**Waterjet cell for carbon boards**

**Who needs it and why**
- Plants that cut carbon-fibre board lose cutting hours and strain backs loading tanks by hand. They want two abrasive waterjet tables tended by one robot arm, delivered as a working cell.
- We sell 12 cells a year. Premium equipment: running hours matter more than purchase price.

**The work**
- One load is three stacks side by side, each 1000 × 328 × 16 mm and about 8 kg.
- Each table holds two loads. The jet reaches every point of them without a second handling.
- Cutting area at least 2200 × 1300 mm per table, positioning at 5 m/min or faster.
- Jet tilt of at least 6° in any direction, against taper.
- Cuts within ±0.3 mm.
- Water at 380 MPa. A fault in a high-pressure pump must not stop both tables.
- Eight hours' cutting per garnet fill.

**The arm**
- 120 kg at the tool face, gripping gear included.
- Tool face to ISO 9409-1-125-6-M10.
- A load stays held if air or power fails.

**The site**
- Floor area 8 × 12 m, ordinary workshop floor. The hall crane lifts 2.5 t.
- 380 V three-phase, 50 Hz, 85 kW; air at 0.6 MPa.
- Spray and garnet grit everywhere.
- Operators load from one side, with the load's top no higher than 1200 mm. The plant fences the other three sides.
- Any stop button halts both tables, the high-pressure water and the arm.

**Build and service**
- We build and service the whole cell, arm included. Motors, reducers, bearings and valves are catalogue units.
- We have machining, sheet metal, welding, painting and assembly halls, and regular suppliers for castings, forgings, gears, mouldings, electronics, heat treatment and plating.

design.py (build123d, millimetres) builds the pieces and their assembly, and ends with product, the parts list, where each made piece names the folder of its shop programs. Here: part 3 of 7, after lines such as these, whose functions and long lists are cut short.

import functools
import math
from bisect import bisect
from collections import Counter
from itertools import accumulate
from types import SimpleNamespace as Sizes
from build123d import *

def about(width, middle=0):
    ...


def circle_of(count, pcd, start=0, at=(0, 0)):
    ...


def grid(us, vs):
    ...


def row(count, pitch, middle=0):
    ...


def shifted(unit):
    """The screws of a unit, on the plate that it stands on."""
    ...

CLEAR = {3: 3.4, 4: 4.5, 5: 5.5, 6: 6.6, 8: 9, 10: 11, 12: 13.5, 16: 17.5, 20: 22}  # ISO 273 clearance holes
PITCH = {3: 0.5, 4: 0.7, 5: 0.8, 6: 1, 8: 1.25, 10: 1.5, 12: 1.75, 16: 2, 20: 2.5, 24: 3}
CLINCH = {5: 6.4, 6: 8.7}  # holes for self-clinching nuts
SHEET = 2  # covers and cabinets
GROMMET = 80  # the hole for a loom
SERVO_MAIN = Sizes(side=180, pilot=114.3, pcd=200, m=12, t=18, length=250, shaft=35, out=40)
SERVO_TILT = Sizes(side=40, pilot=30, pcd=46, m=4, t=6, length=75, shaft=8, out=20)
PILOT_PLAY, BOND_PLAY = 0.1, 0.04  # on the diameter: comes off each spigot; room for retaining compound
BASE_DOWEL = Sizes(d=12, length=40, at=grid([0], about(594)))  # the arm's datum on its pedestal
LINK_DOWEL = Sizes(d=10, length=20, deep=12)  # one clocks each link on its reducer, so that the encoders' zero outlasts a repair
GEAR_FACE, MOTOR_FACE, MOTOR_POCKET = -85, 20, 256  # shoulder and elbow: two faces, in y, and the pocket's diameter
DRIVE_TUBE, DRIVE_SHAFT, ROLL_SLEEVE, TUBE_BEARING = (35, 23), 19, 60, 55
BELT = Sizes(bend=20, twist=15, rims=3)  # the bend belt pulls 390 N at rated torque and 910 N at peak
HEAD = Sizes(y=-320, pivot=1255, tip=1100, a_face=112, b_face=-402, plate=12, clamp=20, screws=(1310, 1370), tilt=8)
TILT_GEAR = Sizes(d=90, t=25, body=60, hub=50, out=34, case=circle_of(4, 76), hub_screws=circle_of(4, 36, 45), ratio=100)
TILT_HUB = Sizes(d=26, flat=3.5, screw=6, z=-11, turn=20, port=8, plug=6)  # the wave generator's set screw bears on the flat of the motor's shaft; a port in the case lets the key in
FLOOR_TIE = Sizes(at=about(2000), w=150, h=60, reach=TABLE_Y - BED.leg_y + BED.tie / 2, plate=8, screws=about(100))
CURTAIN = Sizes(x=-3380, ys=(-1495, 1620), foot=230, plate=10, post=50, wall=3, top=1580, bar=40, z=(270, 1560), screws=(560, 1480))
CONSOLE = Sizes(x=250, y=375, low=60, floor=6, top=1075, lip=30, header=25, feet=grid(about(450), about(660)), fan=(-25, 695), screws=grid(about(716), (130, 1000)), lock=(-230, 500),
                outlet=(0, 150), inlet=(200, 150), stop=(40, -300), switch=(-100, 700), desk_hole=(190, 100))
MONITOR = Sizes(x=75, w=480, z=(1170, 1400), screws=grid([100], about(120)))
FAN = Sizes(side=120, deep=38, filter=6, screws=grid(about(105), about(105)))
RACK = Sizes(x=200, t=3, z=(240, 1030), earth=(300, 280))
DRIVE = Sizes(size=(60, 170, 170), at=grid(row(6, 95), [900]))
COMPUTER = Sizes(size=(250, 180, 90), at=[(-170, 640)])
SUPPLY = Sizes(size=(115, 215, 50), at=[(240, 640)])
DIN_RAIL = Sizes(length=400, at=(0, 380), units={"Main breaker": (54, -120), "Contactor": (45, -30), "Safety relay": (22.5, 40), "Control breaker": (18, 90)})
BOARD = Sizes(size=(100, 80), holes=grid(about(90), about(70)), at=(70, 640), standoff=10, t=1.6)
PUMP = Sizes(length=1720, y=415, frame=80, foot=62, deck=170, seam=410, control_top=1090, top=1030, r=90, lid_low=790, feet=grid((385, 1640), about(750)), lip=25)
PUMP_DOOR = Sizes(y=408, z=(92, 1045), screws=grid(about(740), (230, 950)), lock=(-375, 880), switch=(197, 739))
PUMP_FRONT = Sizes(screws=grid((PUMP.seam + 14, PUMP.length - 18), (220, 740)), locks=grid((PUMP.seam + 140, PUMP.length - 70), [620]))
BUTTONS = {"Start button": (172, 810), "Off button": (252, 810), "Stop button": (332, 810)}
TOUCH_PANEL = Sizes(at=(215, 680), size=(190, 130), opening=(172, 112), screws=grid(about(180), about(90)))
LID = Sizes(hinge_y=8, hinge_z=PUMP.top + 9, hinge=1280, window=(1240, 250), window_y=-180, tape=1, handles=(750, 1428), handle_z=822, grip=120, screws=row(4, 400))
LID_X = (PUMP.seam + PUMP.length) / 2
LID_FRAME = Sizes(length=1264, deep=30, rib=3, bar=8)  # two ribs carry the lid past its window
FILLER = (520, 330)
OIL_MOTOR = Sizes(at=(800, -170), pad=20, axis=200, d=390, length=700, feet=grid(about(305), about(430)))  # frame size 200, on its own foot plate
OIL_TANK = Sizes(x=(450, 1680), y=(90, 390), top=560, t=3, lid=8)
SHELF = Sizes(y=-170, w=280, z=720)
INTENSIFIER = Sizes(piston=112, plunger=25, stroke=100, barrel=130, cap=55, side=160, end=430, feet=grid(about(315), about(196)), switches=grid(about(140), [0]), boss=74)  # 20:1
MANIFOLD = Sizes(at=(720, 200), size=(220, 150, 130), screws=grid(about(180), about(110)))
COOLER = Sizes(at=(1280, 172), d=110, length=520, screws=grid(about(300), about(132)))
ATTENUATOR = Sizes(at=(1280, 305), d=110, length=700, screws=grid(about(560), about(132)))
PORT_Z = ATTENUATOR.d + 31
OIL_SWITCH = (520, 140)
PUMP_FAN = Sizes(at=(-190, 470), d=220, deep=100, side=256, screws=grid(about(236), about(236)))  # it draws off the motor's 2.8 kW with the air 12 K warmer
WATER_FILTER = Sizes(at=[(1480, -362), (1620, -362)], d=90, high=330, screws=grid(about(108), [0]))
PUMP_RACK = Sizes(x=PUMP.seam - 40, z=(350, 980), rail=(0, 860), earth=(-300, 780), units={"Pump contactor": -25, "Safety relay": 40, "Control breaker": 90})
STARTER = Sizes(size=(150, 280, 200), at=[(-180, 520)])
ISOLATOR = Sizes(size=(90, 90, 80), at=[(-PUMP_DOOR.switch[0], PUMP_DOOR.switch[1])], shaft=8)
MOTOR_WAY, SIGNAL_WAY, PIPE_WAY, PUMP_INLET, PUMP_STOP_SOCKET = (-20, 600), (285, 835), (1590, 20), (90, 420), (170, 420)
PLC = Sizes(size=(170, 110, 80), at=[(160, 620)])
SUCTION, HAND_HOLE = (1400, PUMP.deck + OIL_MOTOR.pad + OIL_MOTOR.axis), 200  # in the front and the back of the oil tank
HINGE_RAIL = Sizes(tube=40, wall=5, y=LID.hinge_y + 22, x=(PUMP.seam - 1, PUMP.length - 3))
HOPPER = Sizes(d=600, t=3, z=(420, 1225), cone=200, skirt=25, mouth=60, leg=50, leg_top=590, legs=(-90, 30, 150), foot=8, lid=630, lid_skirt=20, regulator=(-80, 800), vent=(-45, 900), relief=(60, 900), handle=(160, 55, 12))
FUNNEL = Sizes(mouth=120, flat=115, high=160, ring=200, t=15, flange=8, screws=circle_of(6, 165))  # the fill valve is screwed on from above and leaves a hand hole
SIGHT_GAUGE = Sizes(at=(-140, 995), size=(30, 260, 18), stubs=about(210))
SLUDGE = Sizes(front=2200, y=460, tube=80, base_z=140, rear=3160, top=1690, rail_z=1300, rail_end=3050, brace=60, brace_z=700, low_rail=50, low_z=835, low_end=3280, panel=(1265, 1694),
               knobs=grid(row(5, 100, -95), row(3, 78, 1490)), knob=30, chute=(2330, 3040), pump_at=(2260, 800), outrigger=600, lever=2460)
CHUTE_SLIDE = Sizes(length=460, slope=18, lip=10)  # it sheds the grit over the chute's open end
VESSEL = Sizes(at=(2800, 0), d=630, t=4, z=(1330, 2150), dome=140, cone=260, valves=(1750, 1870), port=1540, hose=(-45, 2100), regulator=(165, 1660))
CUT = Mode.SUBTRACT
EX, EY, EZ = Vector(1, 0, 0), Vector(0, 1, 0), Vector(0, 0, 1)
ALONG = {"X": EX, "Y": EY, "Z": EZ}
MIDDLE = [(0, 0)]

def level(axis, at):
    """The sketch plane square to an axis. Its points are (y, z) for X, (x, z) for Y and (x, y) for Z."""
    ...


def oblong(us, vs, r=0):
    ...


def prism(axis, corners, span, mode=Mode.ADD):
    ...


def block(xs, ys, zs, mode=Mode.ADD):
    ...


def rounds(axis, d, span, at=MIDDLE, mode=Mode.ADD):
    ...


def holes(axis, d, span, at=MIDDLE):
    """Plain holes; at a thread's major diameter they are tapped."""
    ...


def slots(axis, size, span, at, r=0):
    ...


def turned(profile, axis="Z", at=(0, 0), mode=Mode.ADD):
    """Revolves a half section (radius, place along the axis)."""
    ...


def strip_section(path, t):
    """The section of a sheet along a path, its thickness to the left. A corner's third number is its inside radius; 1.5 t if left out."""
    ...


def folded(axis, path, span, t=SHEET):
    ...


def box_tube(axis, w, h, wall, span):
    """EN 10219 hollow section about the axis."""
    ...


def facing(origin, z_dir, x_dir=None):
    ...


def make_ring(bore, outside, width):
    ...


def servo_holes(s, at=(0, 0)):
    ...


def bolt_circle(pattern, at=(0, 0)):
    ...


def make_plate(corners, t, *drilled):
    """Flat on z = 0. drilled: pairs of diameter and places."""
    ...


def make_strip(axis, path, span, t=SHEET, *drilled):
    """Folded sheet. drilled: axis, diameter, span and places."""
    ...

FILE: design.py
def make_tilt_case():
    g, pilot = TILT_GEAR, (TILT_GEAR.body - PILOT_PLAY) / 2
    with BuildPart() as case:
        turned([(SERVO_TILT.pilot / 2, -g.t), (g.d / 2, -g.t), (g.d / 2, 0), (pilot, 0), (pilot, g.out - 5), (g.hub / 2 + 0.05, g.out - 5), (g.hub / 2 + 0.05, -2), (SERVO_TILT.pilot / 2, -2)])
        holes("Z", CLEAR[5], (-g.t, 0), g.case)
        holes("Z", SERVO_TILT.m, (-g.t, 12 - g.t), servo_holes(SERVO_TILT))
        with BuildSketch(Plane((0, 0, TILT_HUB.z), z_dir=EX.rotate(Axis.Z, TILT_HUB.turn))):
            Circle(TILT_HUB.port / 2)
        extrude(amount=g.d / 2, mode=CUT)
    return case.part


def make_tilt_output():
    g = TILT_GEAR
    with BuildPart() as output:
        turned([(20, 0), (g.hub / 2, 0), (g.hub / 2, g.out - 1), (g.hub / 2 - 1, g.out), (0, g.out), (0, 12.5), (20, 12.5)])
        holes("Z", 5, (g.out - 14, g.out), g.hub_screws)
    return output.part


def make_wave_generator():
    bore, hub = SERVO_TILT.shaft / 2, TILT_HUB.d / 2  # H7 on the shaft's h6: it slides on
    with BuildPart() as cam:
        turned([(bore, -17.5), (bore + 0.5, -18), (hub, -18), (hub, 0), (19.8, 0), (19.8, 10), (bore, 10)])
        holes("X", TILT_HUB.screw, (0, hub), [(0, TILT_HUB.z)])
    return cam.part


CHAMBER = Sizes(top=-45, seat=-65, tube=HEAD.tip - HEAD.pivot + 76, bottom=-120)


def make_nozzle_tube():
    with BuildPart() as tube:
        turned([(1.6, CHAMBER.seat + 4), (8, CHAMBER.seat + 4), (8, 95), (1.6, 95)])
    return tube.part


def make_water_valve():
    with BuildPart() as valve:
        turned([(8, 75), (17, 75), (17, 150), (31, 155), (31, 220), (8, 225), (8, 240), (0, 240), (0, 120), (1.6, 120), (1.6, 95), (8, 95)])
        holes("X", 6.5, (0, 20), [(0, 112)])
    return valve.part


def make_mixing_chamber():
    with BuildPart() as body:
        turned([(8, CHAMBER.top), (15, CHAMBER.top), (15, -100), (10, -105), (10, CHAMBER.bottom), (3.5, CHAMBER.bottom), (3.5, CHAMBER.tube), (2.5, CHAMBER.tube), (2.5, CHAMBER.seat), (8, CHAMBER.seat)])
        holes("X", 6.5, (-16, 0), [(0, -72)])
    return body.part


def make_nozzle_nut():
    with BuildPart() as nut:
        turned([(10, -106), (17, -106), (17, -128), (28, -140), (28, -148), (3.5, -148), (3.5, CHAMBER.bottom), (10, CHAMBER.bottom)])
    return nut.part


# Light curtain and floor ties

def make_curtain_post():
    with BuildPart() as post:
        box_tube("Z", CURTAIN.post, CURTAIN.post, CURTAIN.wall, (CURTAIN.plate, CURTAIN.top))
        holes("Y", CLEAR[6], (0, CURTAIN.post), grid([0], CURTAIN.screws))
        holes("Y", 13, (-CURTAIN.post, 0), grid([0], CURTAIN.screws))
    return post.part


def make_curtain_bar():
    """On the post's +y face, its window toward +y."""
    back, front = CURTAIN.post / 2, CURTAIN.post / 2 + CURTAIN.bar
    with BuildPart() as bar:
        prism("Z", oblong(about(CURTAIN.bar), (back, front), 6), CURTAIN.z)
        slots("Y", (14, CURTAIN.z[1] - CURTAIN.z[0] - 60), (front - 2, front), [(0, sum(CURTAIN.z) / 2)], 2)
        holes("Y", 6, (back, back + 15), grid([0], CURTAIN.screws))
    return bar.part


def make_floor_tie():
    with BuildPart() as tie:
        box_tube("Y", FLOOR_TIE.w, FLOOR_TIE.h, 4, about(2 * FLOOR_TIE.reach))
    return tie.part


# Consoles

def make_console_shell():
    x, y = CONSOLE.x, CONSOLE.y
    with BuildPart() as shell:
        folded("Z", [(SHEET - x, CONSOLE.lip - y), (SHEET - x, -y), (x, -y), (x, y), (SHEET - x, y), (SHEET - x, y - CONSOLE.lip)], (CONSOLE.low + CONSOLE.floor, CONSOLE.top - SHEET))
        holes("X", CLINCH[5], (-x, 10 - x), CONSOLE.screws)
        holes("X", GROMMET, (x - SHEET, x), [CONSOLE.outlet])
        holes("X", 48.4, (x - SHEET, x), [CONSOLE.inlet])
        holes("Y", 22.3, (y - SHEET, y), [CONSOLE.switch])
        holes("Y", CLEAR[4], (-y, SHEET - y), [(CONSOLE.fan[0] + u, CONSOLE.fan[1] + v) for u, v in FAN.screws])
        holes("Y", 40, (-y, SHEET - y), circle_of(4, 66, 0, CONSOLE.fan))
        slots("Y", (160, 8), (y - SHEET, y), grid([0], row(6, 20, 250)), 3)
    return shell.part


def unit_screws(unit):
    return [(u, v + rise) for u, v in unit.at for rise in about(unit.size[1] + 16)]


def on_rack(points):
    """Places on the rack as the operator sees them, given as (y, z)."""
    return [(-u, v) for u, v in points]


def rack_screws():
    return on_rack([p for unit in (DRIVE, COMPUTER, SUPPLY) for p in unit_screws(unit)] + din_screws(DIN_RAIL.at))


def make_console_rack():
    y = CONSOLE.y - SHEET
    with BuildPart() as rack:
        span = (RACK.x, RACK.x + RACK.t)
        block(span, (-y, y), RACK.z)
        holes("X", CLINCH[5], span, rack_screws())
        holes("X", 3, span, on_rack([(BOARD.at[0] + u, BOARD.at[1] + v) for u, v in BOARD.holes]))
    return rack.part


def make_panel_unit(unit):
    """A boxed unit on z = 0 with a lug at each end, cooling ribs, and its terminals in front."""
    w, h, deep = unit.size
    with BuildPart() as body:
        block(about(min(w, 60)), about(h + 32), (0, 3))
        block(about(w), about(h), (0, deep - 12))
        for y in about(0.5 * h):
            block((-0.35 * w, 0), about(0.35 * h, y), (deep - 12, deep))
        slots("Z", (0.05 * w, 0.8 * h), (deep - 18, deep), grid(row(3, 0.1 * w, 0.27 * w), [0]))
        holes("Z", CLEAR[5], (0, 3), grid([0], about(h + 16)))
    return body.part


def din_screws(at):
    return [(at[0] + u, at[1]) for u in about(DIN_RAIL.length - 30)]


def make_din_rail():
    """EN 60715, 35 x 7.5."""
    with BuildPart() as rail:
        half = [(13.5, 0), (13.5, 6.5), (17.5, 6.5), (17.5, 7.5), (12.5, 7.5), (12.5, 1)]
        prism("X", half + [(-u, v) for u, v in half[::-1]], about(DIN_RAIL.length))
        holes("Z", CLEAR[5], (0, 1), din_screws((0, 0)))
    return rail.part


def make_din_unit(width):
    with BuildPart() as unit:
        half = [(17.5, 7.5), (17.5, 6.5), (16.9, 6.5), (17.9, 4), (45, 4), (45, 55), (22.5, 55), (22.5, 80)]
        prism("X", half + [(-u, v) for u, v in half[::-1]], about(width))
    return unit.part


def make_standoff():
    with BuildPart() as standoff:
        prism("Z", circle_of(6, 6.3), (0, BOARD.standoff))
        rounds("Z", 3, (-5, 0))
        holes("Z", 3, (3, BOARD.standoff))
    return standoff.part


def make_interface_board():
    return make_plate(oblong(about(BOARD.size[0]), about(BOARD.size[1])), BOARD.t, (3.2, BOARD.holes))


def make_fan():
    """With its guard and filter toward the wall; the mat and the fine mesh are left out."""
    back = FAN.filter + FAN.deep
    with BuildPart() as fan:
        prism("Z", oblong(about(FAN.side), about(FAN.side), 6), (0, back))
        turned(oblong((22, 57), (FAN.filter, back - 3)), mode=CUT)
        slots("Z", (5, 76), (0, FAN.filter), grid(row(11, 8), [0]))
        holes("Z", 30, (FAN.filter, back), circle_of(6, 80))
        holes("Z", 4, (0, 18), FAN.screws)
    return fan.part


def make_desk_gland():
    with BuildPart() as gland:
        turned([(0, -4), (15.3, -4), (15.3, 0), (19, 0), (19, 2), (0, 2)])
        holes("Z", 7, (-4, 2))
        holes("Z", 3.5, (-4, 2), grid([0], about(18)))
    return gland.part


def make_switch_handle():
    """In a hole of 22.3, its plate on z = 0; a padlock goes through the grip."""
    with BuildPart() as handle:
        rounds("Z", 22, (-14, 0))
        prism("Z", oblong(about(64), about(64), 6), (0, 6))
        rounds("Z", 48, (6, 14))
        prism("Z", oblong(about(14), about(56), 5), (14, 34))
        holes("X", 8.5, about(14), [(16, 24)])
        holes("Z", ISOLATOR.shaft + 0.3, (-14, 4))
    return handle.part


def make_main_switch():
    with BuildPart() as switch:
        prism("Z", oblong(about(50), about(50), 5), (-70, 0))
        holes("Z", 22, (-14, 0))
    return switch.part


def make_cabinet_foot(d, m, high):
    with BuildPart() as foot:
        turned([(0, 0), (d / 2, 0), (d / 2, 0.2 * d, 3), (m, 0.3 * d), (m, high), (m / 2, high), (m / 2, high + 20), (0, high + 20)])
    return foot.part


def make_panel_fitting(d, high, behind):
    """A button, lamp or lock in a hole of 22.3, its collar on z = 0."""
    with BuildPart() as fitting:
        turned([(0, -behind), (10, -behind), (10, -14), (11, -14), (11, 0), (15, 0), (15, high / 2), (d / 2, high / 2 + 1), (d / 2, high, 2), (0, high)])
    return fitting.part


def make_monitor():
    x, (z0, z1) = MONITOR.x, MONITOR.z
    with BuildPart() as monitor:
        prism("X", oblong(about(MONITOR.w), (z0, z1), 6), (x, x + 35))
        block((x + 5, x + 45), about(70), (CONSOLE.top, z0 + 60))
        prism("Z", oblong((x - 25, x + 75), about(170), 15), (CONSOLE.top, CONSOLE.top + 12))
        slots("X", (MONITOR.w - 24, z1 - z0 - 24), (x, x + 2), [(0, (z0 + z1) / 2)])
        holes("Z", 5, (CONSOLE.top, CONSOLE.top + 12), MONITOR.screws)
    return monitor.part


def make_screen():
    with BuildPart() as screen:
        block((MONITOR.x, MONITOR.x + 2), about(MONITOR.w - 28), (MONITOR.z[0] + 14, MONITOR.z[1] - 14))
    return screen.part


def make_keyboard():
    with BuildPart() as keyboard:
        prism("Z", oblong(about(150), about(450), 6), (0, 16))
        with BuildSketch(level("Z", 16)):
            with GridLocations(22, 21, 6, 20):
                Rectangle(17, 17)
        extrude(amount=7)
    return keyboard.part


def make_mouse():
    with BuildPart() as mouse:
        prism("Y", [(-55, 0), (55, 0), (55, 14), (0, 40, 70), (-55, 28, 14)], about(62))
    return mouse.part


# Pumps

def pump_section(top, less=0, low=PUMP.deck):
    y, r = PUMP.y - less, PUMP.r + SHEET - less
    return [(-y, low), (y, low), (y, top - less, r), (-y, top - less, r)]


def make_pump_deck():
    filters = [(x + u, y + v) for x, y in WATER_FILTER.at for u, v in WATER_FILTER.screws]
    with BuildPart() as deck:
        add(make_plate(oblong((0, PUMP.length), about(2 * PUMP.y)), 8, (6, filters), (40, [PIPE_WAY])))
        slots("Z", (11, 340), (0, 8), grid(row(10, 20, 515), [-150]), 4)  # the motor's fan draws its air here
    return deck.part


def make_hinge_rail():
    r = HINGE_RAIL
    with BuildPart() as rail:
        box_tube("X", r.tube, r.tube, r.wall, r.x)
        holes("Z", 5, (0, r.tube / 2), grid([LID_X + x for x in LID.screws], [LID.hinge_y + 19 - r.y]))
    return rail.part


def make_cleaning_cover():
    r = HAND_HOLE / 2
    with BuildPart() as cover:
        turned([(0, -OIL_TANK.t), (r - 4, -OIL_TANK.t), (r - 4, 2), (r + 20, 2), (r + 20, 6), (20, 12), (0, 12)])
        prism("Z", circle_of(6, 27), (12, 20))
    return cover.part


def make_cover_gasket():
    r = HAND_HOLE / 2
    with BuildPart() as gasket:
        turned([(r - 4, -OIL_TANK.t), (r + 0.4, -OIL_TANK.t), (r + 0.4, 0), (r + 18, 0), (r + 18, 2), (r - 4, 2)])
    return gasket.part


def make_pump_rail():
    with BuildPart() as rail:
        box_tube("X", PUMP.frame, PUMP.frame, 5, (0, PUMP.length))
        holes("Z", CLEAR[16], (-PUMP.frame / 2, 0), [(x, 0) for x, y in PUMP.feet if y > 0])
    return rail.part


def make_control_wrap():
    y, (u, v) = PUMP.y, TOUCH_PANEL.at
    front = (-y, SHEET - y)
    with BuildPart() as wrap:
        folded("X", [(y, PUMP.deck), (y, PUMP.control_top, PUMP.r), (-y, PUMP.control_top, PUMP.r), (-y, PUMP.deck)], (0, PUMP.seam - 1))
        holes("Y", 22.3, front, list(BUTTONS.values()))
        holes("Y", 48.4, (y - SHEET, y), [PUMP_INLET])
        holes("Y", 12.5, (y - SHEET, y), [PUMP_STOP_SOCKET])
        slots("Y", TOUCH_PANEL.opening, front, [TOUCH_PANEL.at], 2)
        holes("Y", CLEAR[4], front, [(u + a, v + b) for a, b in TOUCH_PANEL.screws])
    return wrap.part


def make_control_wall(outer):
    openings = [(CLINCH[5], PUMP_DOOR.screws)] if outer else [(GROMMET, [MOTOR_WAY, SIGNAL_WAY])]
    with BuildPart() as wall:
        add(make_plate(pump_section(PUMP.control_top, SHEET), 3, *openings))
        if outer:
            slots("Z", (690, 760), (0, 3), [(0, 590)], 20)
            slots("Z", (70, 60), (0, 3), [(PUMP_DOOR.lock[0] + 12, PUMP_DOOR.lock[1])], 5)
    return wall.part


def make_control_door():
    y, (z0, z1) = PUMP_DOOR.y, PUMP_DOOR.z
    return make_plate([(-y, z0), (y, z0), (y, z1, 60), (-y, z1, 60)], SHEET, (CLEAR[5], PUMP_DOOR.screws), (22.3, [PUMP_DOOR.lock, PUMP_DOOR.switch]))


def pump_rack_screws():
    return on_rack([p for unit in (STARTER, PLC, ISOLATOR) for p in unit_screws(unit)] + din_screws(PUMP_RACK.rail))


def make_isolator():
    """Its shaft reaches the handle in the door."""
    with BuildPart() as switch:
        add(make_panel_unit(ISOLATOR))
        rounds("Z", ISOLATOR.shaft, (0, PUMP_RACK.x))
    return switch.part


def make_pump_fan():
    """On the outside of the end wall, z = 0; its louvres cover a filter mat."""
    f = PUMP_FAN
    with BuildPart() as fan:
        prism("Z", oblong(about(f.side), about(f.side), 8), (0, 4))
        prism("Z", oblong(about(f.d), about(f.d), 8), (4, 20))
        rounds("Z", f.d, (-f.deep, 0))
        turned(oblong((40, f.d / 2 - 4), (4 - f.deep, 14)), mode=CUT)
        slots("Z", (190, 7), (14, 20), grid([0], row(17, 12)))
        slots("Z", (140, 7), (-f.deep, 4 - f.deep), grid([0], row(13, 12)))
        holes("Z", CLEAR[5], (0, 4), f.screws)
    return fan.part


def make_screw_in_unit(m, nose, d, high):
    """A sensor or valve, its thread below z = 0."""
    with BuildPart() as unit:
        rounds("Z", m, (-nose, 0))
        prism("Z", circle_of(6, d / math.cos(math.radians(30))), (0, 10))
        turned([(0, 10), (d / 2, 10), (d / 2, high, 2), (0, high)])
    return unit.part


def make_pump_rack():
    span = (PUMP_RACK.x, PUMP_RACK.x + 3)
    with BuildPart() as rack:
        block(span, about(2 * (PUMP.y - SHEET)), PUMP_RACK.z)
        holes("X", CLINCH[5], span, pump_rack_screws())
        holes("X", GROMMET, span, [MOTOR_WAY, SIGNAL_WAY])
    return rack.part


def make_pump_back():
    y = PUMP.y
    with BuildPart() as back:
        folded("X", [(y, PUMP.deck), (y, PUMP.top, 20), (LID.hinge_y + 4, PUMP.top)], (PUMP.seam - 1, PUMP.length))
        holes("Z", 7, (PUMP.top - SHEET, PUMP.top), grid([LID_X + x for x in LID.screws], [LID.hinge_y + 19]))
        holes("Y", CLEAR[5], (y - SHEET, y), PUMP_FRONT.screws)
        slots("Y", (300, 10), (y - SHEET, y), grid(row(3, 380, LID_X), row(6, 30, 700)), 4)
    return back.part


def make_pump_end():
    y, r = PUMP.y - SHEET, PUMP.r
    return make_plate([(-y, PUMP.deck), (y, PUMP.deck), (y, PUMP.top - SHEET, 20), (-y, PUMP.top - SHEET, r)], 3, (70, [(8, 266)]), (PUMP_FAN.d + 3, [PUMP_FAN.at]), (CLEAR[5], shifted(PUMP_FAN)))


def make_panel_stile():
    return make_plate(oblong(about(30), (PUMP.deck, PUMP.lid_low - 4)), 6, (5, grid([0], sorted({z for _, z in PUMP_FRONT.screws}))))


def make_pump_front():
    return make_plate(oblong((PUMP.seam + 2, PUMP.length), (PUMP.deck + 1, PUMP.lid_low - 4), 2), SHEET, (CLEAR[5], PUMP_FRONT.screws), (22.3, PUMP_FRONT.locks))


def make_pump_lid():
    y, top = PUMP.y, (PUMP.top - SHEET, PUMP.top)
    with BuildPart() as lid:
        folded("X", [(LID.hinge_y - 4, PUMP.top), (-y, PUMP.top, PUMP.r), (-y, PUMP.lid_low)], (PUMP.seam + 2, PUMP.length))
        slots("Z", (LID.window[0] - 24, LID.window[1] - 24), top, [(LID_X, LID.window_y)], 8)
        holes("Z", CLEAR[5], top, grid([LID_X + x for x in LID.screws], [LID.hinge_y - 19]))
        holes("Y", CLEAR[6], (-y, SHEET - y), grid([x + u for x in LID.handles for u in about(LID.grip)], [LID.handle_z]))
    return lid.part


def make_lid_rib():
    y, top, back, deep = SHEET - PUMP.y, PUMP.top - SHEET, LID.hinge_y - 5, LID_FRAME.deep
    return make_plate([(back, top), (y, top, PUMP.r), (y, PUMP.lid_low + 5), (y + deep, PUMP.lid_low + 5), (y + deep, top - deep, PUMP.r - deep), (back, top - deep)], LID_FRAME.rib)


def make_hinge_bar():
    back = LID.hinge_y - 5
    return make_plate(oblong(about(LID_FRAME.length), (back - LID_FRAME.deep, back)), LID_FRAME.bar, (5, grid(LID.screws, [LID.hinge_y - 19])))


def make_window_tape():
    with BuildPart() as tape:
        prism("Z", oblong(*map(about, LID.window), 10), (0, LID.tape))
        slots("Z", (LID.window[0] - 24, LID.window[1] - 24), (0, LID.tape), MIDDLE, 8)
    return tape.part


def make_hinge_leaf(fixed):
    """About its pin, along x; the fixed leaf's lugs stop the lid upright."""
    side, lugs = 1 if fixed else -1, row(3, LID.hinge / 2 - 20)
    with BuildPart() as leaf:
        block(about(LID.hinge), (side * 7, side * 27), (-9, -6))
        if fixed:
            rounds("X", 6, about(LID.hinge))
            for x in lugs:
                prism("X", [(-5, -3), (2, -9), (9, -9), (9, 14), (-6, 14), (-6, 0)], about(40, x))
        else:
            for a, b in zip(lugs, lugs[1:]):
                rounds("X", 12, (a + 20.1, b - 20.1))
                block((a + 20.1, b - 20.1), (-8, 0), (-9, -3))
            holes("X", 6.1, about(LID.hinge))
        slots("Z", (10, CLEAR[5]), (-9, -6), grid(LID.screws, [side * 19]), 2.7)
    return leaf.part


def make_bow_handle():
    half = LID.grip / 2
    with BuildPart() as handle:
        prism("Y", [(-half - 8, 0), (-half - 8, 36, 12), (half + 8, 36, 12), (half + 8, 0), (half - 8, 0), (half - 8, 26, 4), (8 - half, 26, 4), (8 - half, 0)], about(16))
        holes("Z", 6, (0, 14), grid(about(LID.grip), [0]))
    return handle.part


def make_touch_panel():
    with BuildPart() as panel:
        prism("Z", oblong(*map(about, TOUCH_PANEL.size), 5), (0, 10))
        prism("Z", oblong(*(about(s - 2) for s in TOUCH_PANEL.opening), 2), (-40, 0))
        slots("Z", (150, 95), (9, 10), MIDDLE)
        holes("Z", 4, (0, 8), TOUCH_PANEL.screws)
    return panel.part


def make_oil_pump_unit():
    """Motor, bell housing with its coupling, and piston pump."""
    m = OIL_MOTOR
    r, end = m.d / 2, m.length / 2
    with BuildPart() as unit:
        turned([(0, -end), (r - 20, -end, 40), (r - 5, 130 - end), (r - 30, 130 - end), (r - 30, end - 30), (r, end - 30), (r, end), (110, end + 150), (95, end + 150), (95, end + 330, 30), (0, end + 330)], "X", (0, m.axis))
        for k in range(-5, 6):
            prism("X", [tuple(Vector(u, v).rotate(Axis.Z, 22 * k) + Vector(0, m.axis))[:2] for u, v in ((-3.5, r - 32), (3.5, r - 32), (3.5, r), (-3.5, r))], (150 - end, end - 50))
        block(about(360), about(470), (0, 24))
        block(about(240), about(200), (0, 80))
        block((60, 260), about(200), (m.axis + r - 40, m.axis + r + 70))
        holes("Z", 18.5, (0, 24), m.feet)
    return unit.part


def make_oil_trough():
    (y0, y1), t = OIL_TANK.y, OIL_TANK.t
    return make_strip("X", [(y0, OIL_TANK.top), (y0, PUMP.deck), (y1 - t, PUMP.deck)], OIL_TANK.x, t, ("Y", 48.3, (y0, y0 + t), [SUCTION]))


def make_suction_strainer():
    with BuildPart() as strainer:
        turned([(19, -15), (24, -15), (24, 0), (36, 0), (36, 150, 4), (0, 150), (0, 140), (19, 140)])
        for axis in "XY":
            holes(axis, 16, about(80), grid([0], row(5, 22, 80)))
    return strainer.part


def make_oil_tank_lid():
    (x0, x1), (y0, y1) = OIL_TANK.x, OIL_TANK.y
    return make_plate(oblong((x0 - 10, x1 + 10), (y0 - 8, y1 + 8), 5), OIL_TANK.lid, (8, shifted(MANIFOLD) + shifted(COOLER) + shifted(ATTENUATOR)), (20, [FILLER, OIL_SWITCH]), (21, [(1620, 140)]))


def make_manifold():
    w, deep, h = MANIFOLD.size
    with BuildPart() as body:
        block(about(w), about(deep), (0, 12))
        block(about(w - 70), about(deep), (0, h))
        block(about(140), about(70), (h, h + 80))
        rounds("X", 50, about(300), [(0, h + 45)])
        turned([(0, h), (22, h), (22, h + 30), (45, h + 50), (45, h + 170, 40), (0, h + 170)], "Z", (0, 72))
        holes("Z", CLEAR[8], (0, 12), MANIFOLD.screws)
    return body.part


def make_lying_vessel(v, bore, ports=()):
    with BuildPart() as vessel:
        turned([(0, -v.length / 2), (v.d / 2, -v.length / 2, 12), (v.d / 2, v.length / 2, 12), (0, v.length / 2)], "X", (0, v.d / 2 + 25))
        for x in sorted({u for u, _ in v.screws}):
            block(about(30, x + math.copysign(25, x)), about(60), (0, 45))
            block(about(80, x + math.copysign(10, x)), about(152), (0, 6))
        for x in ports:
            rounds("Z", 44, (v.d, PORT_Z), [(x, 0)])
            holes("Z", 16, (PORT_Z - 20, PORT_Z), [(x, 0)])
            holes("Z", 3.2, (v.d / 2 + 25, PORT_Z), [(x, 0)])
        holes("X", bore, about(v.length - 80), [(0, v.d / 2 + 25)])
        holes("X", 6, about(v.length), [(0, v.d / 2 + 25)])
        holes("Z", CLEAR[8], (0, 6), v.screws)
    return vessel.part


def make_water_filter():
    f = WATER_FILTER
    with BuildPart() as body:
        turned([(0, 0), (f.d / 2 - 5, 0), (f.d / 2 - 5, f.high - 50), (f.d / 2, f.high - 50), (f.d / 2, f.high, 8), (0, f.high)])
        block(about(124), about(30), (0, 4))
        holes("Z", CLEAR[6], (0, 4), f.screws)
        holes("Z", 12, (f.high - 14, f.high))
    return body.part

def make_intensifier_shelf():
    y0, y1 = about(SHELF.w, SHELF.y)
    return make_strip("X", [(y1, SHELF.z - 60), (y1, SHELF.z), (y0, SHELF.z), (y0, SHELF.z - 60)], (PUMP.seam - 1, PUMP.length - 3), 6,
                      ("Z", CLEAR[10], (SHELF.z - 6, SHELF.z), [(LID_X + u, SHELF.y + v) for u, v in INTENSIFIER.feet]))


def make_intensifier_body():
    """Oil barrel, two water cylinders with their check valves, end caps and tie rods, along x."""
    i = INTENSIFIER
    with BuildPart() as body:
        rounds("X", i.piston + 24, about(2 * i.barrel))
        rounds("X", 92, about(2 * i.end))
        rounds("X", 36, about(2 * (i.end + i.cap + 55)))
        rounds("X", 22, about(2 * (i.end + i.cap + 25)), grid(about(120), about(120)))
        for sign in (1, -1):
            prism("X", oblong(about(i.side), about(i.side), 8), (sign * i.barrel, sign * (i.barrel + i.cap)))
            prism("X", oblong(about(i.side), about(i.side), 8), (sign * i.end, sign * (i.end + i.cap)))
            block((sign * i.barrel, sign * (i.barrel + i.cap)), about(224), (-i.side / 2, 12 - i.side / 2))
            for at in grid(about(120), about(120)):
                prism("X", circle_of(6, 38, 0, at), (sign * (i.end + i.cap), sign * (i.end + i.cap + 20)))
        rounds("Z", 24, (0, i.boss), i.switches)
        holes("Z", 12, (0, i.boss), i.switches)
        holes("X", i.piston + 0.1, about(i.stroke + 60))
        holes("X", i.plunger + 0.1, about(2 * i.end))
        holes("X", 3.2, about(2 * (i.end + i.cap + 55)))
        holes("Z", CLEAR[10], (-i.side / 2, 12 - i.side / 2), i.feet)
    return body.part


def make_intensifier_piston():
    i = INTENSIFIER
    with BuildPart() as piston:
        rounds("X", i.piston, about(60))
        rounds("X", i.plunger, about(2 * i.end - i.stroke - 10))
    return piston.part


def make_filler_cap():
    with BuildPart() as cap:
        turned([(0, -10), (10, -10), (10, 0), (28, 0), (28, 40, 8), (0, 40)])
    return cap.part


# Hoppers and sludge unit

def make_shell(d, t, zs, ports=()):
    """ports: diameter, angle and height."""
    with BuildPart() as shell:
        add(make_ring(d - 2 * t, d, zs[1] - zs[0]).moved(Pos(0, 0, zs[0])))
        for size, angle, z in ports:
            add(Solid.make_cylinder(size / 2, d, Plane((0, 0, z), z_dir=EX.rotate(Axis.Z, angle))), mode=CUT)
    return shell.part


def make_spinning(path, t):
    """path: the inside of the piece, outward from the clamped face."""
    with BuildPart() as spinning:
        turned(strip_section(path[::-1], t))
    return spinning.part


def cone_path(d, t, high, mouth=HOPPER.mouth, flat=HOPPER.mouth):
    r = d / 2 - t
    return [(mouth / 2, 0), (flat, 0, 15), (r, high, 15), (r, high + HOPPER.skirt)]


HOPPER_CONE = cone_path(HOPPER.d - 2 * HOPPER.t, HOPPER.t, HOPPER.cone), HOPPER.t
HOPPER_FUNNEL = cone_path(HOPPER.d - 2 * HOPPER.t, HOPPER.t, FUNNEL.high, FUNNEL.mouth, FUNNEL.flat), HOPPER.t
HOPPER_LID = [(0, 0), (HOPPER.lid / 2 - SHEET, 0, 8), (HOPPER.lid / 2 - SHEET, HOPPER.lid_skirt)], SHEET
VESSEL_CONE = cone_path(VESSEL.d - 2 * VESSEL.t, VESSEL.t, VESSEL.cone), VESSEL.t
VESSEL_DOME = [(HOPPER.mouth / 2, 0), (110, 0, 400), (VESSEL.d / 2 - VESSEL.t, 70, 60), (VESSEL.d / 2 - VESSEL.t, VESSEL.dome)], VESSEL.t


def make_lid_handle():
    wide, high, d = HOPPER.handle
    with BuildPart() as handle:
        with BuildLine(Plane.XZ) as path:
            FilletPolyline((-wide / 2, 0), (-wide / 2, high), (wide / 2, high), (wide / 2, 0), radius=2 * d)
        with BuildSketch(level("Z", 0)):
            with Locations((-wide / 2, 0)):
                Circle(d / 2)
        sweep(path=path.line)
    return handle.part


def make_valve_ring():
    with BuildPart() as ring:
        add(make_ring(FUNNEL.mouth, FUNNEL.ring, FUNNEL.t))
        holes("Z", 8, (0, FUNNEL.t), FUNNEL.screws)
    return ring.part


def make_fill_valve():
    """Flange, seat and cage; the cone is drawn fallen open, in one with the cage."""
    r, throat, low = FUNNEL.mouth / 2 - 4, HOPPER.mouth / 2, -130
    with BuildPart() as valve:
        turned([(throat, -20), (throat, 0), (throat + 8, FUNNEL.flange), (FUNNEL.ring / 2, FUNNEL.flange), (FUNNEL.ring / 2, 0), (r, 0), (r, low), (0, low), (0, -45), (throat + 10, -85), (throat + 10, -90),
                (8, -90), (8, low + 5), (r - 4, low + 5), (r - 4, -20)])
        for axis in "XY":
            slots(axis, (60, 85), (throat + 12, r), [(0, -75)], 8)
            slots(axis, (60, 85), (-r, -throat - 12), [(0, -75)], 8)
        holes("Z", CLEAR[8], (0, FUNNEL.flange), FUNNEL.screws)
    return valve.part


def make_safety_valve():
    with BuildPart() as valve:
        turned([(6, -6), (10, -6), (10, 0), (15, 0), (15, 25), (12, 25), (12, 70), (7, 74), (7, 84), (0, 84), (0, 20), (6, 20)])
    return valve.part


def make_sight_gauge():
    w, high, out = SIGHT_GAUGE.size
    with BuildPart() as gauge:
        prism("Z", oblong(about(w), about(high), 8), (0, out))
        rounds("Z", 20, (-6, 0), grid([0], SIGHT_GAUGE.stubs))
        slots("Z", (12, high - 40), (out - 3, out), MIDDLE, 5)
    return gauge.part


def make_mitred_tube(side, wall, length, start, end):
    """Along x between two cuts through its axis, which lean by start and end degrees in y."""
    lean = lambda a: side / 2 * math.tan(math.radians(a))
    with BuildPart() as tube:
        box_tube("X", side, side, wall, (-side, length + side))
        prism("Z", [(-lean(start), -side / 2), (length - lean(end), -side / 2), (length + lean(end), side / 2), (lean(start), side / 2)], about(side), Mode.INTERSECT)
    return tube.part


def make_weld_in_valve(spigot, body, length, lever):
    """On z = 0, its spigot in the vessel's hole."""
    with BuildPart() as valve:
        turned([(0.3 * spigot, -12), (spigot / 2, -12), (spigot / 2, 0), (spigot / 2 + 6, 0), (spigot / 2 + 6, 0.3 * length), (body / 2, 0.3 * length), (body / 2, 0.8 * length), (spigot / 2, 0.8 * length),
                (spigot / 2, length), (0.3 * spigot, length)])
        if lever:
            rounds("Y", 12, (0.3 * spigot + 1, body / 2 + 24), [(0, 0.55 * length)])
    return valve.part


def make_valve_lever(body, length, lever):
    with BuildPart() as handle:
        prism("Y", oblong(about(26), (0.55 * length - 14, 0.55 * length + lever), 8), (body / 2 + 14, body / 2 + 24))
        holes("Y", 12, (body / 2, body / 2 + 24), [(0, 0.55 * length)])
    return handle.part


def make_garnet_valve():
    with BuildPart() as valve:
        add(make_weld_in_valve(HOPPER.mouth - 0.2, 90, 100, 1))
        add(make_valve_lever(90, 100, 100))
    return valve.part


def make_air_regulator():
    """Filter regulator with its gauge, on a weld-in socket along z."""
    with BuildPart() as regulator:
        turned([(0, -12), (10, -12), (10, 0), (15, 0), (15, 50), (0, 50)])
        block(about(56), about(60), (35, 90))
        turned([(0, -130), (10, -125), (22, -100), (22, 0), (19, 70, 4), (0, 70)], "Y", (0, 62))
        rounds("Z", 50, (90, 112))
    return regulator.part


def make_sludge_panel():
    y, x = SLUDGE.y + SLUDGE.tube / 2, SLUDGE.front - SLUDGE.tube / 2
    return make_strip("Y", [(x, SLUDGE.panel[0]), (x, SLUDGE.panel[1]), (x + SLUDGE.tube, SLUDGE.panel[1])], about(2 * y), SHEET, ("X", SLUDGE.knob + 1, (x - SHEET, x), SLUDGE.knobs), ("X", CLEAR[5], (x - SHEET, x), BANK_SCREWS))


BANK_SCREWS = grid(about(480, -95), about(200, 1490))


def make_valve_bank():
    x = SLUDGE.front - SLUDGE.tube / 2
    with BuildPart() as bank:
        block((x, x + 55), about(510, -95), about(230, 1490))
        rounds("X", SLUDGE.knob, (x - 16, x), SLUDGE.knobs)
        holes("X", 5, (x, x + 12), BANK_SCREWS)
    return bank.part


def make_sludge_chute():
    y = SLUDGE.y - SLUDGE.tube / 2
    return make_strip("X", [(-y, VESSEL.z[0] - 10), (-y, SLUDGE.low_z), (y, SLUDGE.low_z), (y, VESSEL.z[0] - 10)], SLUDGE.chute, 3)


def make_chute_slide():
    return make_plate(oblong((-CHUTE_SLIDE.length, 0), about(2 * SLUDGE.y - SLUDGE.tube - 6)), 3)


DIAPHRAGM_FEET = grid(about(150), about(220))


def make_diaphragm_pump():
    with BuildPart() as pump:
        turned([(0, -170), (50, -170), (130, -120), (130, -85), (70, -60), (70, 60), (130, 85), (130, 120), (50, 170), (0, 170)], "Y", (0, 190))
        for z in (40, 350):
            rounds("Y", 56, about(330), [(0, z)])
        rounds("Z", 52, (6, 350), grid([0], about(270)))
        block(about(180), about(300), (0, 8))
        holes("Z", CLEAR[8], (0, 8), DIAPHRAGM_FEET)
    return pump.part


def make_drilled_tube(length, places, side, d):
    """A rail of the sludge unit along x, drilled in its upper (side 1) or lower wall."""
    with BuildPart() as rail:
        box_tube("X", SLUDGE.tube, SLUDGE.tube, 5, (0, length))
        holes("Z", d, (0, side * SLUDGE.tube), grid(places, [0]))
    return rail.part


def make_sludge_rear_rail():
    with BuildPart() as rail:
        box_tube("Y", SLUDGE.tube, SLUDGE.tube, 5, about(2 * SLUDGE.outrigger + SLUDGE.tube))
        holes("Z", CLEAR[16], (-SLUDGE.tube, 0), grid([0], about(2 * SLUDGE.outrigger)))
    return rail.part


def make_dump_lever_valve():
    with BuildPart() as valve:
        block(about(120), about(50), (0, 5))
        turned([(0, 0), (24, 0), (24, 120), (34, 120), (34, 200), (12, 205), (12, 290), (0, 290)])
        rounds("X", 24, (-110, 300), [(0, 300)])
        holes("Z", CLEAR[5], (0, 5), grid(about(90), [0]))
    return valve.part


# Putting it together

STEEL, STAINLESS, ALU, ALU_SHEET, IRON, CAST_ALU = "mild steel S235", "stainless steel 304", "aluminium 6061-T6", "aluminium 5052-H32", "ductile iron", "aluminium A356"
RED, WHITE, GREY, DARK, BLUE = "#c8262c paint", "#e4e4ec paint", "#96969c paint", "#414246 paint", "#3f82d0 paint"
PIECES, PLACES, BODIES, ORDER = {}, {}, {"cell": []}, []
GROUPS, JOINS, JOINTS, COUPLES, DRIVES, STOPS, SLINGS, CABLES, MOUNTED, TOOLS, FLOWS = ([] for _ in range(11))


def made(material, finish, *names, **words):
    for name in names:
        PIECES[name] = {"folder": name.lower().replace(" ", "_"), "material": material, "finish": finish, **words}


def bought(name, sold_as, grams, finish, material="steel", tapped=(), studs=(), **words):
    """tapped, studs: the diameters of its inside and outside threads."""
    PIECES[name] = {"bought": sold_as, "grams": grams, "finish": finish, "material": material, "threads": (tapped, studs), **words}


def threads_of(shape, tapped, studs):
    found = []
    for face in shape.faces().filter_by(GeomType.CYLINDER):
        d, male = round(2 * (face.radius or 0), 2), face.is_circular_convex
        if d in (studs if male else tapped):
            axis = face.axis_of_rotation
            ends = [(v.center() - axis.position).dot(axis.direction) for v in face.vertices()]
            found.append({"male": male, "d": d, "pitch": PITCH.get(d, 1.5), "from": rounded(axis.position + axis.direction * min(ends)), "to": rounded(axis.position + axis.direction * max(ends))})
    return found


def rounded(vector):
    return [round(v, 5) + 0 for v in vector]


def copies(name, shape):
    """Every copy of a piece, where the rigs below have put it."""
    if isinstance(PIECES[name].get("threads"), tuple):
        PIECES[name]["threads"] = threads_of(shape, *PIECES[name]["threads"])
    return [Compound.cast(shape.wrapped.Moved(place.wrapped)) for place in PLACES[name]]


class Rig:
    """A place to work: a frame of coordinates, the body that takes the pieces, and the list of steps they go into."""

    def __init__(self, frame=Location(), body="cell", steps=ORDER):
        self.frame, self.body, self.steps = frame, body, steps
        BODIES.setdefault(body, [])

    def at(self, place):
        return Rig(self.frame * place, self.body, self.steps)

    def of(self, body):
        return Rig(self.frame, body, self.steps)

    def point(self, *p):
        return rounded((self.frame * Location(Vector(*p))).position)

    def way(self, v):
        return rounded(Vector(self.point(v)) - self.frame.position)

    def copy(self, piece, place=Location()):
        PLACES.setdefault(piece, []).append(self.frame * place)
        BODIES[self.body].append(name := f"{piece}-{len(PLACES[piece])}")
        return name

    def step(self, names, way=EZ, travel=400):
        self.steps.append({"put": names, "from": self.way(way), "travel": travel})

    def round_the_corner(self, *moves):
        """The last step takes this way, from its place outward."""
        self.steps[-1] = {"put": self.steps[-1]["put"], "path": [self.way(move) for move in moves]}

    def put(self, piece, place=Location(), way=EZ, travel=400, **joins):
        name = self.copy(piece, place)
        self.step([name], way, travel)
        JOINS.extend([name, other, kind] for kind, others in joins.items() for other in ([others] if isinstance(others, str) else others))
        return name

    def screws(self, m, length, axis, at, points, button=False, singly=False, travel=0):
        """Screws whose heads bear on the plane at that place along the axis ("+Z", "-Y", ...) and look that way."""
        piece, way = f"{'Button' if button else 'Cap'} screw M{m}x{length}", ALONG[axis[1]] * (1 if axis[0] == "+" else -1)
        PIECES[piece] = {"bought": f"{'ISO7380' if button else 'ISO4762'} M{m}x{length}"}
        names = [self.copy(piece, facing(level(axis[1], at).from_local_coords(p), way)) for p in points]
        for lot in [[name] for name in names] if singly else [names]:
            self.step(lot, way, travel or length + 2 * m + 10)

    def nuts(self, m, axis, at, points, clinch=None):
        """Lock nuts that bear on that plane, or clinch nuts pressed into the sheet that is named."""
        piece, way = f"{'Clinch' if clinch else 'Lock'} nut M{m}", ALONG[axis[1]] * (1 if axis[0] == "+" else -1)
        PIECES[piece] = {"bought": f"{'CLINCH' if clinch else 'ISO7040'} M{m}"}
        names = [self.copy(piece, facing(level(axis[1], at).from_local_coords(p), way)) for p in points]
        self.step(names, way, 2 * m + 4)
        JOINS.extend([name, clinch, "press"] for name in names if clinch)

    def grommet(self, at, way, sheet):
        self.put("Edge grommet", facing(at, way), way, 10, press=sheet)

    def earth_stud(self, at, way, sheet):
        self.put("Earth stud", facing(at, way), way, 25, weld=sheet)

    def aside(self):
        return Rig(self.frame, self.body, [])

    def fit(self, group, name, way=EZ, travel=400):
        name = f"{name} {1 + sum(s.get('group', '').rpartition(' ')[0] == name for s in GROUPS)}"
        GROUPS.append({"group": name, "steps": group.steps})
        self.step(["@" + name], way, travel)

    def joint(self, name, kind, axis, span=None, at=(0, 0, 0)):
        """A joint on this body; gives the rig of the body that it moves, which takes its name."""
        JOINTS.append({"name": name, "type": kind, "on": self.body, "moves": name, "at": self.point(at), "axis": self.way(axis), **({"range": list(span)} if span else {})})
        return self.of(name)

    def servo(self, piece, s, rotor, length, travel=300, turn=0):
        """A motor on this frame's z = 0, screwed from behind. rotor: the rig of its turning body."""
        names = [self.copy(piece + " case"), self.of(rotor.body).copy(piece + " rotor", Rot(0, 0, turn))]
        self.step(names, -EZ, travel)
        self.screws(s.m, length, "-Z", -s.t, servo_holes(s), travel=s.length * (s is SERVO_MAIN))
        return names


def couple(follows, drive, ratio, between, **words):
    COUPLES.append({"follows": follows, "drive": drive, "ratio": ratio, "between": list(between), **words})


def servo_pieces(piece, sold_as, grams, finish):
    bought(piece + " case", sold_as, 0.72 * grams, finish, "aluminium")
    bought(piece + " rotor", sold_as, 0.28 * grams, "bright steel")


bought("Edge grommet", f"rubber edge grommet {GROMMET}", 10, "black rubber", "rubber")
bought("Earth stud", "weld stud M6 x 16 with ring lug, toothed washer and nut", 8, "zinc steel")
bought("Parallel key", "parallel key DIN 6885 A 6 x 6 x 14", 4, "bright steel")
made(IRON, BLUE, "Arm base", "Turret", "Lower arm")
made(CAST_ALU, BLUE, "Elbow housing", "Forearm", "Wrist housing", "Hand housing")
made(ALU, BLUE, "Motor plate", "Motor spacer", "Roll adapter", "Harness guard", "Wrist cover", "Hand cap", "Joint cap", "Socket plate")
made("alloy steel 42CrMo4", "bright steel", "Wrist pinion", "Roll wheel", "Bend wheel", "Bend tube", "Twist shaft")
made("case-hardening steel 16MnCr5", "bright steel", "Cross shaft")
made(STAINLESS, "stainless steel", "Tool flange")
made(ALU, "aluminium", "Gripper spacer")
made(ALU, "#77777b paint", "Gripper plate", "Gripper ladder", "Gripper guide")
made(STEEL, GREY, "Pedestal foot", "Pedestal column", "Pedestal top")
servo_pieces("Main servo", "AC servo motor 5 kW, 40 N m up to 1200 rpm, 4200 rpm at most, absolute encoder, spring brake 72 N m", 28000, BLUE)
servo_pieces("Wrist servo", "AC servo motor 2.2 kW, 7 N m, 5000 rpm, absolute encoder, spring brake 12 N m", 6500, BLUE)
for unit, sold_as, grams in (("Swing", "hollow cycloidal reducer 185:1, 3140 N m", 80000), ("Shoulder", "cycloidal reducer 201:1, 7000 N m", 85000), ("Elbow", "cycloidal reducer 201:1, 4900 N m", 57000),
                             ("Roll", "hollow cycloidal reducer 81:1, 1176 N m, 3920 N m of tilting moment", 19500), ("Bend", "hollow cycloidal reducer 81:1, 900 N m", 10000), ("Twist", "right-angle cycloidal reducer 105:1, 540 N m", 8000)):
    sold_as += ", with main bearings, lip seal and input gear"
    bought(f"{unit} reducer case", sold_as, 0.4 * grams, BLUE)
    bought(f"{unit} reducer output", sold_as, 0.56 * grams, "bright steel", tapped=(10, 12, 16))
    bought(f"{unit} reducer input", sold_as, {"Swing": 280, "Shoulder": 800, "Elbow": 800, "Roll": 900, "Bend": 250, "Twist": 400}[unit], "bright steel")
bought("Twist reducer side gear", PIECES["Twist reducer case"]["bought"], 200, "bright steel")
for part, grams in (("case", 2400), ("outer input", 180), ("inner input", 90), ("outer output", 900), ("inner output", 500)):
    bought("Bevel box " + part, "twin coaxial spiral bevel gearbox 1:1, 40 N m, with bearings", grams, "bright steel")
for name, profile, teeth, belt, bore in (("Bend", "8MGT", 26, BELT.bend, DRIVE_TUBE[0]), ("Twist", "5M", 42, BELT.twist, DRIVE_SHAFT)):
    bought(name + " pulley", f"timing pulley {profile}, {teeth} teeth, {belt} mm belt, bore {bore}, keyway and set screw holes", 130 + 2 * belt, "aluminium", "aluminium", tapped=(6,))
    bought(name + " belt", f"timing belt {profile}, {belt} wide, 640 long", 3 * belt, "black rubber", "rubber")
bought("Twist coupling", "bellows coupling 40 x 50, bores 19, keyways and set screw holes, 30 N m", 170, "aluminium", "aluminium", tapped=(6,))
bought("Needle bearing", "needle roller bearing NK 19/16, 19 x 27 x 16", 24, "bright steel")
bought("Stop socket", "keyed panel socket M12, 8 poles, IP67", 25, "nickel", "brass", studs=(12,))
bought("Air inlet", "push-in bulkhead fitting M12 for 8 mm air hose", 20, "nickel", "brass", studs=(12,))
bought("Latch valve", "3/2 solenoid valve 24 V, vented when off, with silencer, four outlets and four sensor sockets, IP67", 380, "#2c2c30 plastic", "aluminium")
bought("Tube bearing inner", "ball bearing 6907-2RS, 35 x 55 x 10", 30, "bright steel")
bought("Tube bearing outer", "ball bearing 6907-2RS, 35 x 55 x 10", 45, "bright steel")
bought("Harness socket", "keyed circular power and encoder socket M48, IP67", 350, "#2c2c30 plastic", "aluminium", studs=(48,))
bought("Socket nut", "panel nut M48 x 1.5", 40, "zinc steel", tapped=(48,))
bought("Latch cylinder", "compact air cylinder 32 x 25, single-acting, spring out, with locking pin and two reed switches", 700, "#5c5c60 paint", "aluminium", tapped=(6,))
bought("Latch pin", PIECES["Latch cylinder"]["bought"], 110, "stainless steel", "stainless steel")
bought("Shaft bush", "sintered bronze bush 19 x 23 x 20, oil filled", 18, "bronze", "bronze")
for name in ("Bend", "Twist"):
    bought(name + " idler", "belt tension roller 22 on an eccentric stud M8, ball bearing", 70, "bright steel", studs=(8,))
bought("Sealing plug", "expanding sealing plug 5.5 x 8", 1, "zinc steel")
bought("Harness clamp", "rubber-lined harness clamp 42 with stud M22", 110, "#2c2c30 plastic", "PA6", studs=(22,))
bought("Port grommet", "rubber grommet 70, bore 58", 30, "black rubber", "rubber")
for name, d, length in (("Link dowel", LINK_DOWEL.d, LINK_DOWEL.length), ("Base dowel", BASE_DOWEL.d, BASE_DOWEL.length)):
    PIECES[name] = {"bought": f"ISO2338 {d}x{length}"}


def reducer(rig, unit, g, output, inlet, length, travel=300):
    """Puts a reducer on its seat, the rig's z = 0, and screws its case down. inlet: copies of its input parts."""
    names = [rig.copy(f"{unit} reducer case"), rig.of(output.body).copy(f"{unit} reducer output")]
    rig.step(names + inlet, EZ, travel)
    rig.screws(g.case[2], length, "+Z", g.t, bolt_circle(g.case))
    return names[1]


def plug_holes(rig, housing, way, places):
    """Shuts hold-down holes that would let water in or grease out."""
    for at in places:
        rig.put("Sealing plug", facing(at, way), way, 60, press=housing)  # it is expanded in its hole


def main_joint(housing, name, g, output, sense, rated, speed, motor_turn):
    """Shoulder or elbow drive, in the frame of the housing that carries the reducer's case."""
    motor = housing.at(facing((0, MOTOR_FACE, 0), -EY) * Rot(0, 0, motor_turn))
    rotor = housing.joint(name + " rotor", "hinge", EY)
    gear = motor.of(rotor.body).copy(name.title() + " reducer input")
    hub = reducer(housing.at(facing((0, GEAR_FACE, 0), -EY)), name.title(), g, output, [gear], 50)
    by = motor.servo("Main servo", SERVO_MAIN, rotor, 35)
    JOINS.append([gear, by[1], "press"])  # a keyed slip fit, held by a screw in the shaft's end
    couple(rotor.body, name, sense * g.ratio, (gear, hub), unit=True)
    # 40 N m x 201 x 0.85 = 6800 N m, or the reducer's rating if less.
    DRIVES.append({"joint": name, "by": by, "rated": rated, "peak": round(2.4 * rated), "speed": speed, "brake": True})


def turn_hub(link, steps, unit, g, angle):
    """Clocks a reducer's output to the link that it is screwed to, and gives it its dowel."""
    piece = unit + " reducer output"
    PLACES[piece][0] *= Rot(0, 0, angle)
    Rig(PLACES[piece][0], link.body, steps).put("Link dowel", Pos(g.out[1] / 2, 0, g.high - LINK_DOWEL.length / 2), travel=40, press=piece + "-1")


def bulkhead(rig, piece, t):
    """Into a hole of a panel whose outer face is the rig's z = 0."""
    rig.put(piece, travel=40)
    rig.put("Switch nut", Pos(0, 0, -t - 4), -EZ, 30)


def keyed_shaft(rig, piece, sizes):
    shaft = rig.put(piece)
    return shaft, [lambda r, z=z: r.put("Parallel key", Pos(sizes[0] / 2, 0, z), EX, 12, press=shaft) for z in (sizes[3], sizes[2] - 9)]  # seats P9, drawn nominal
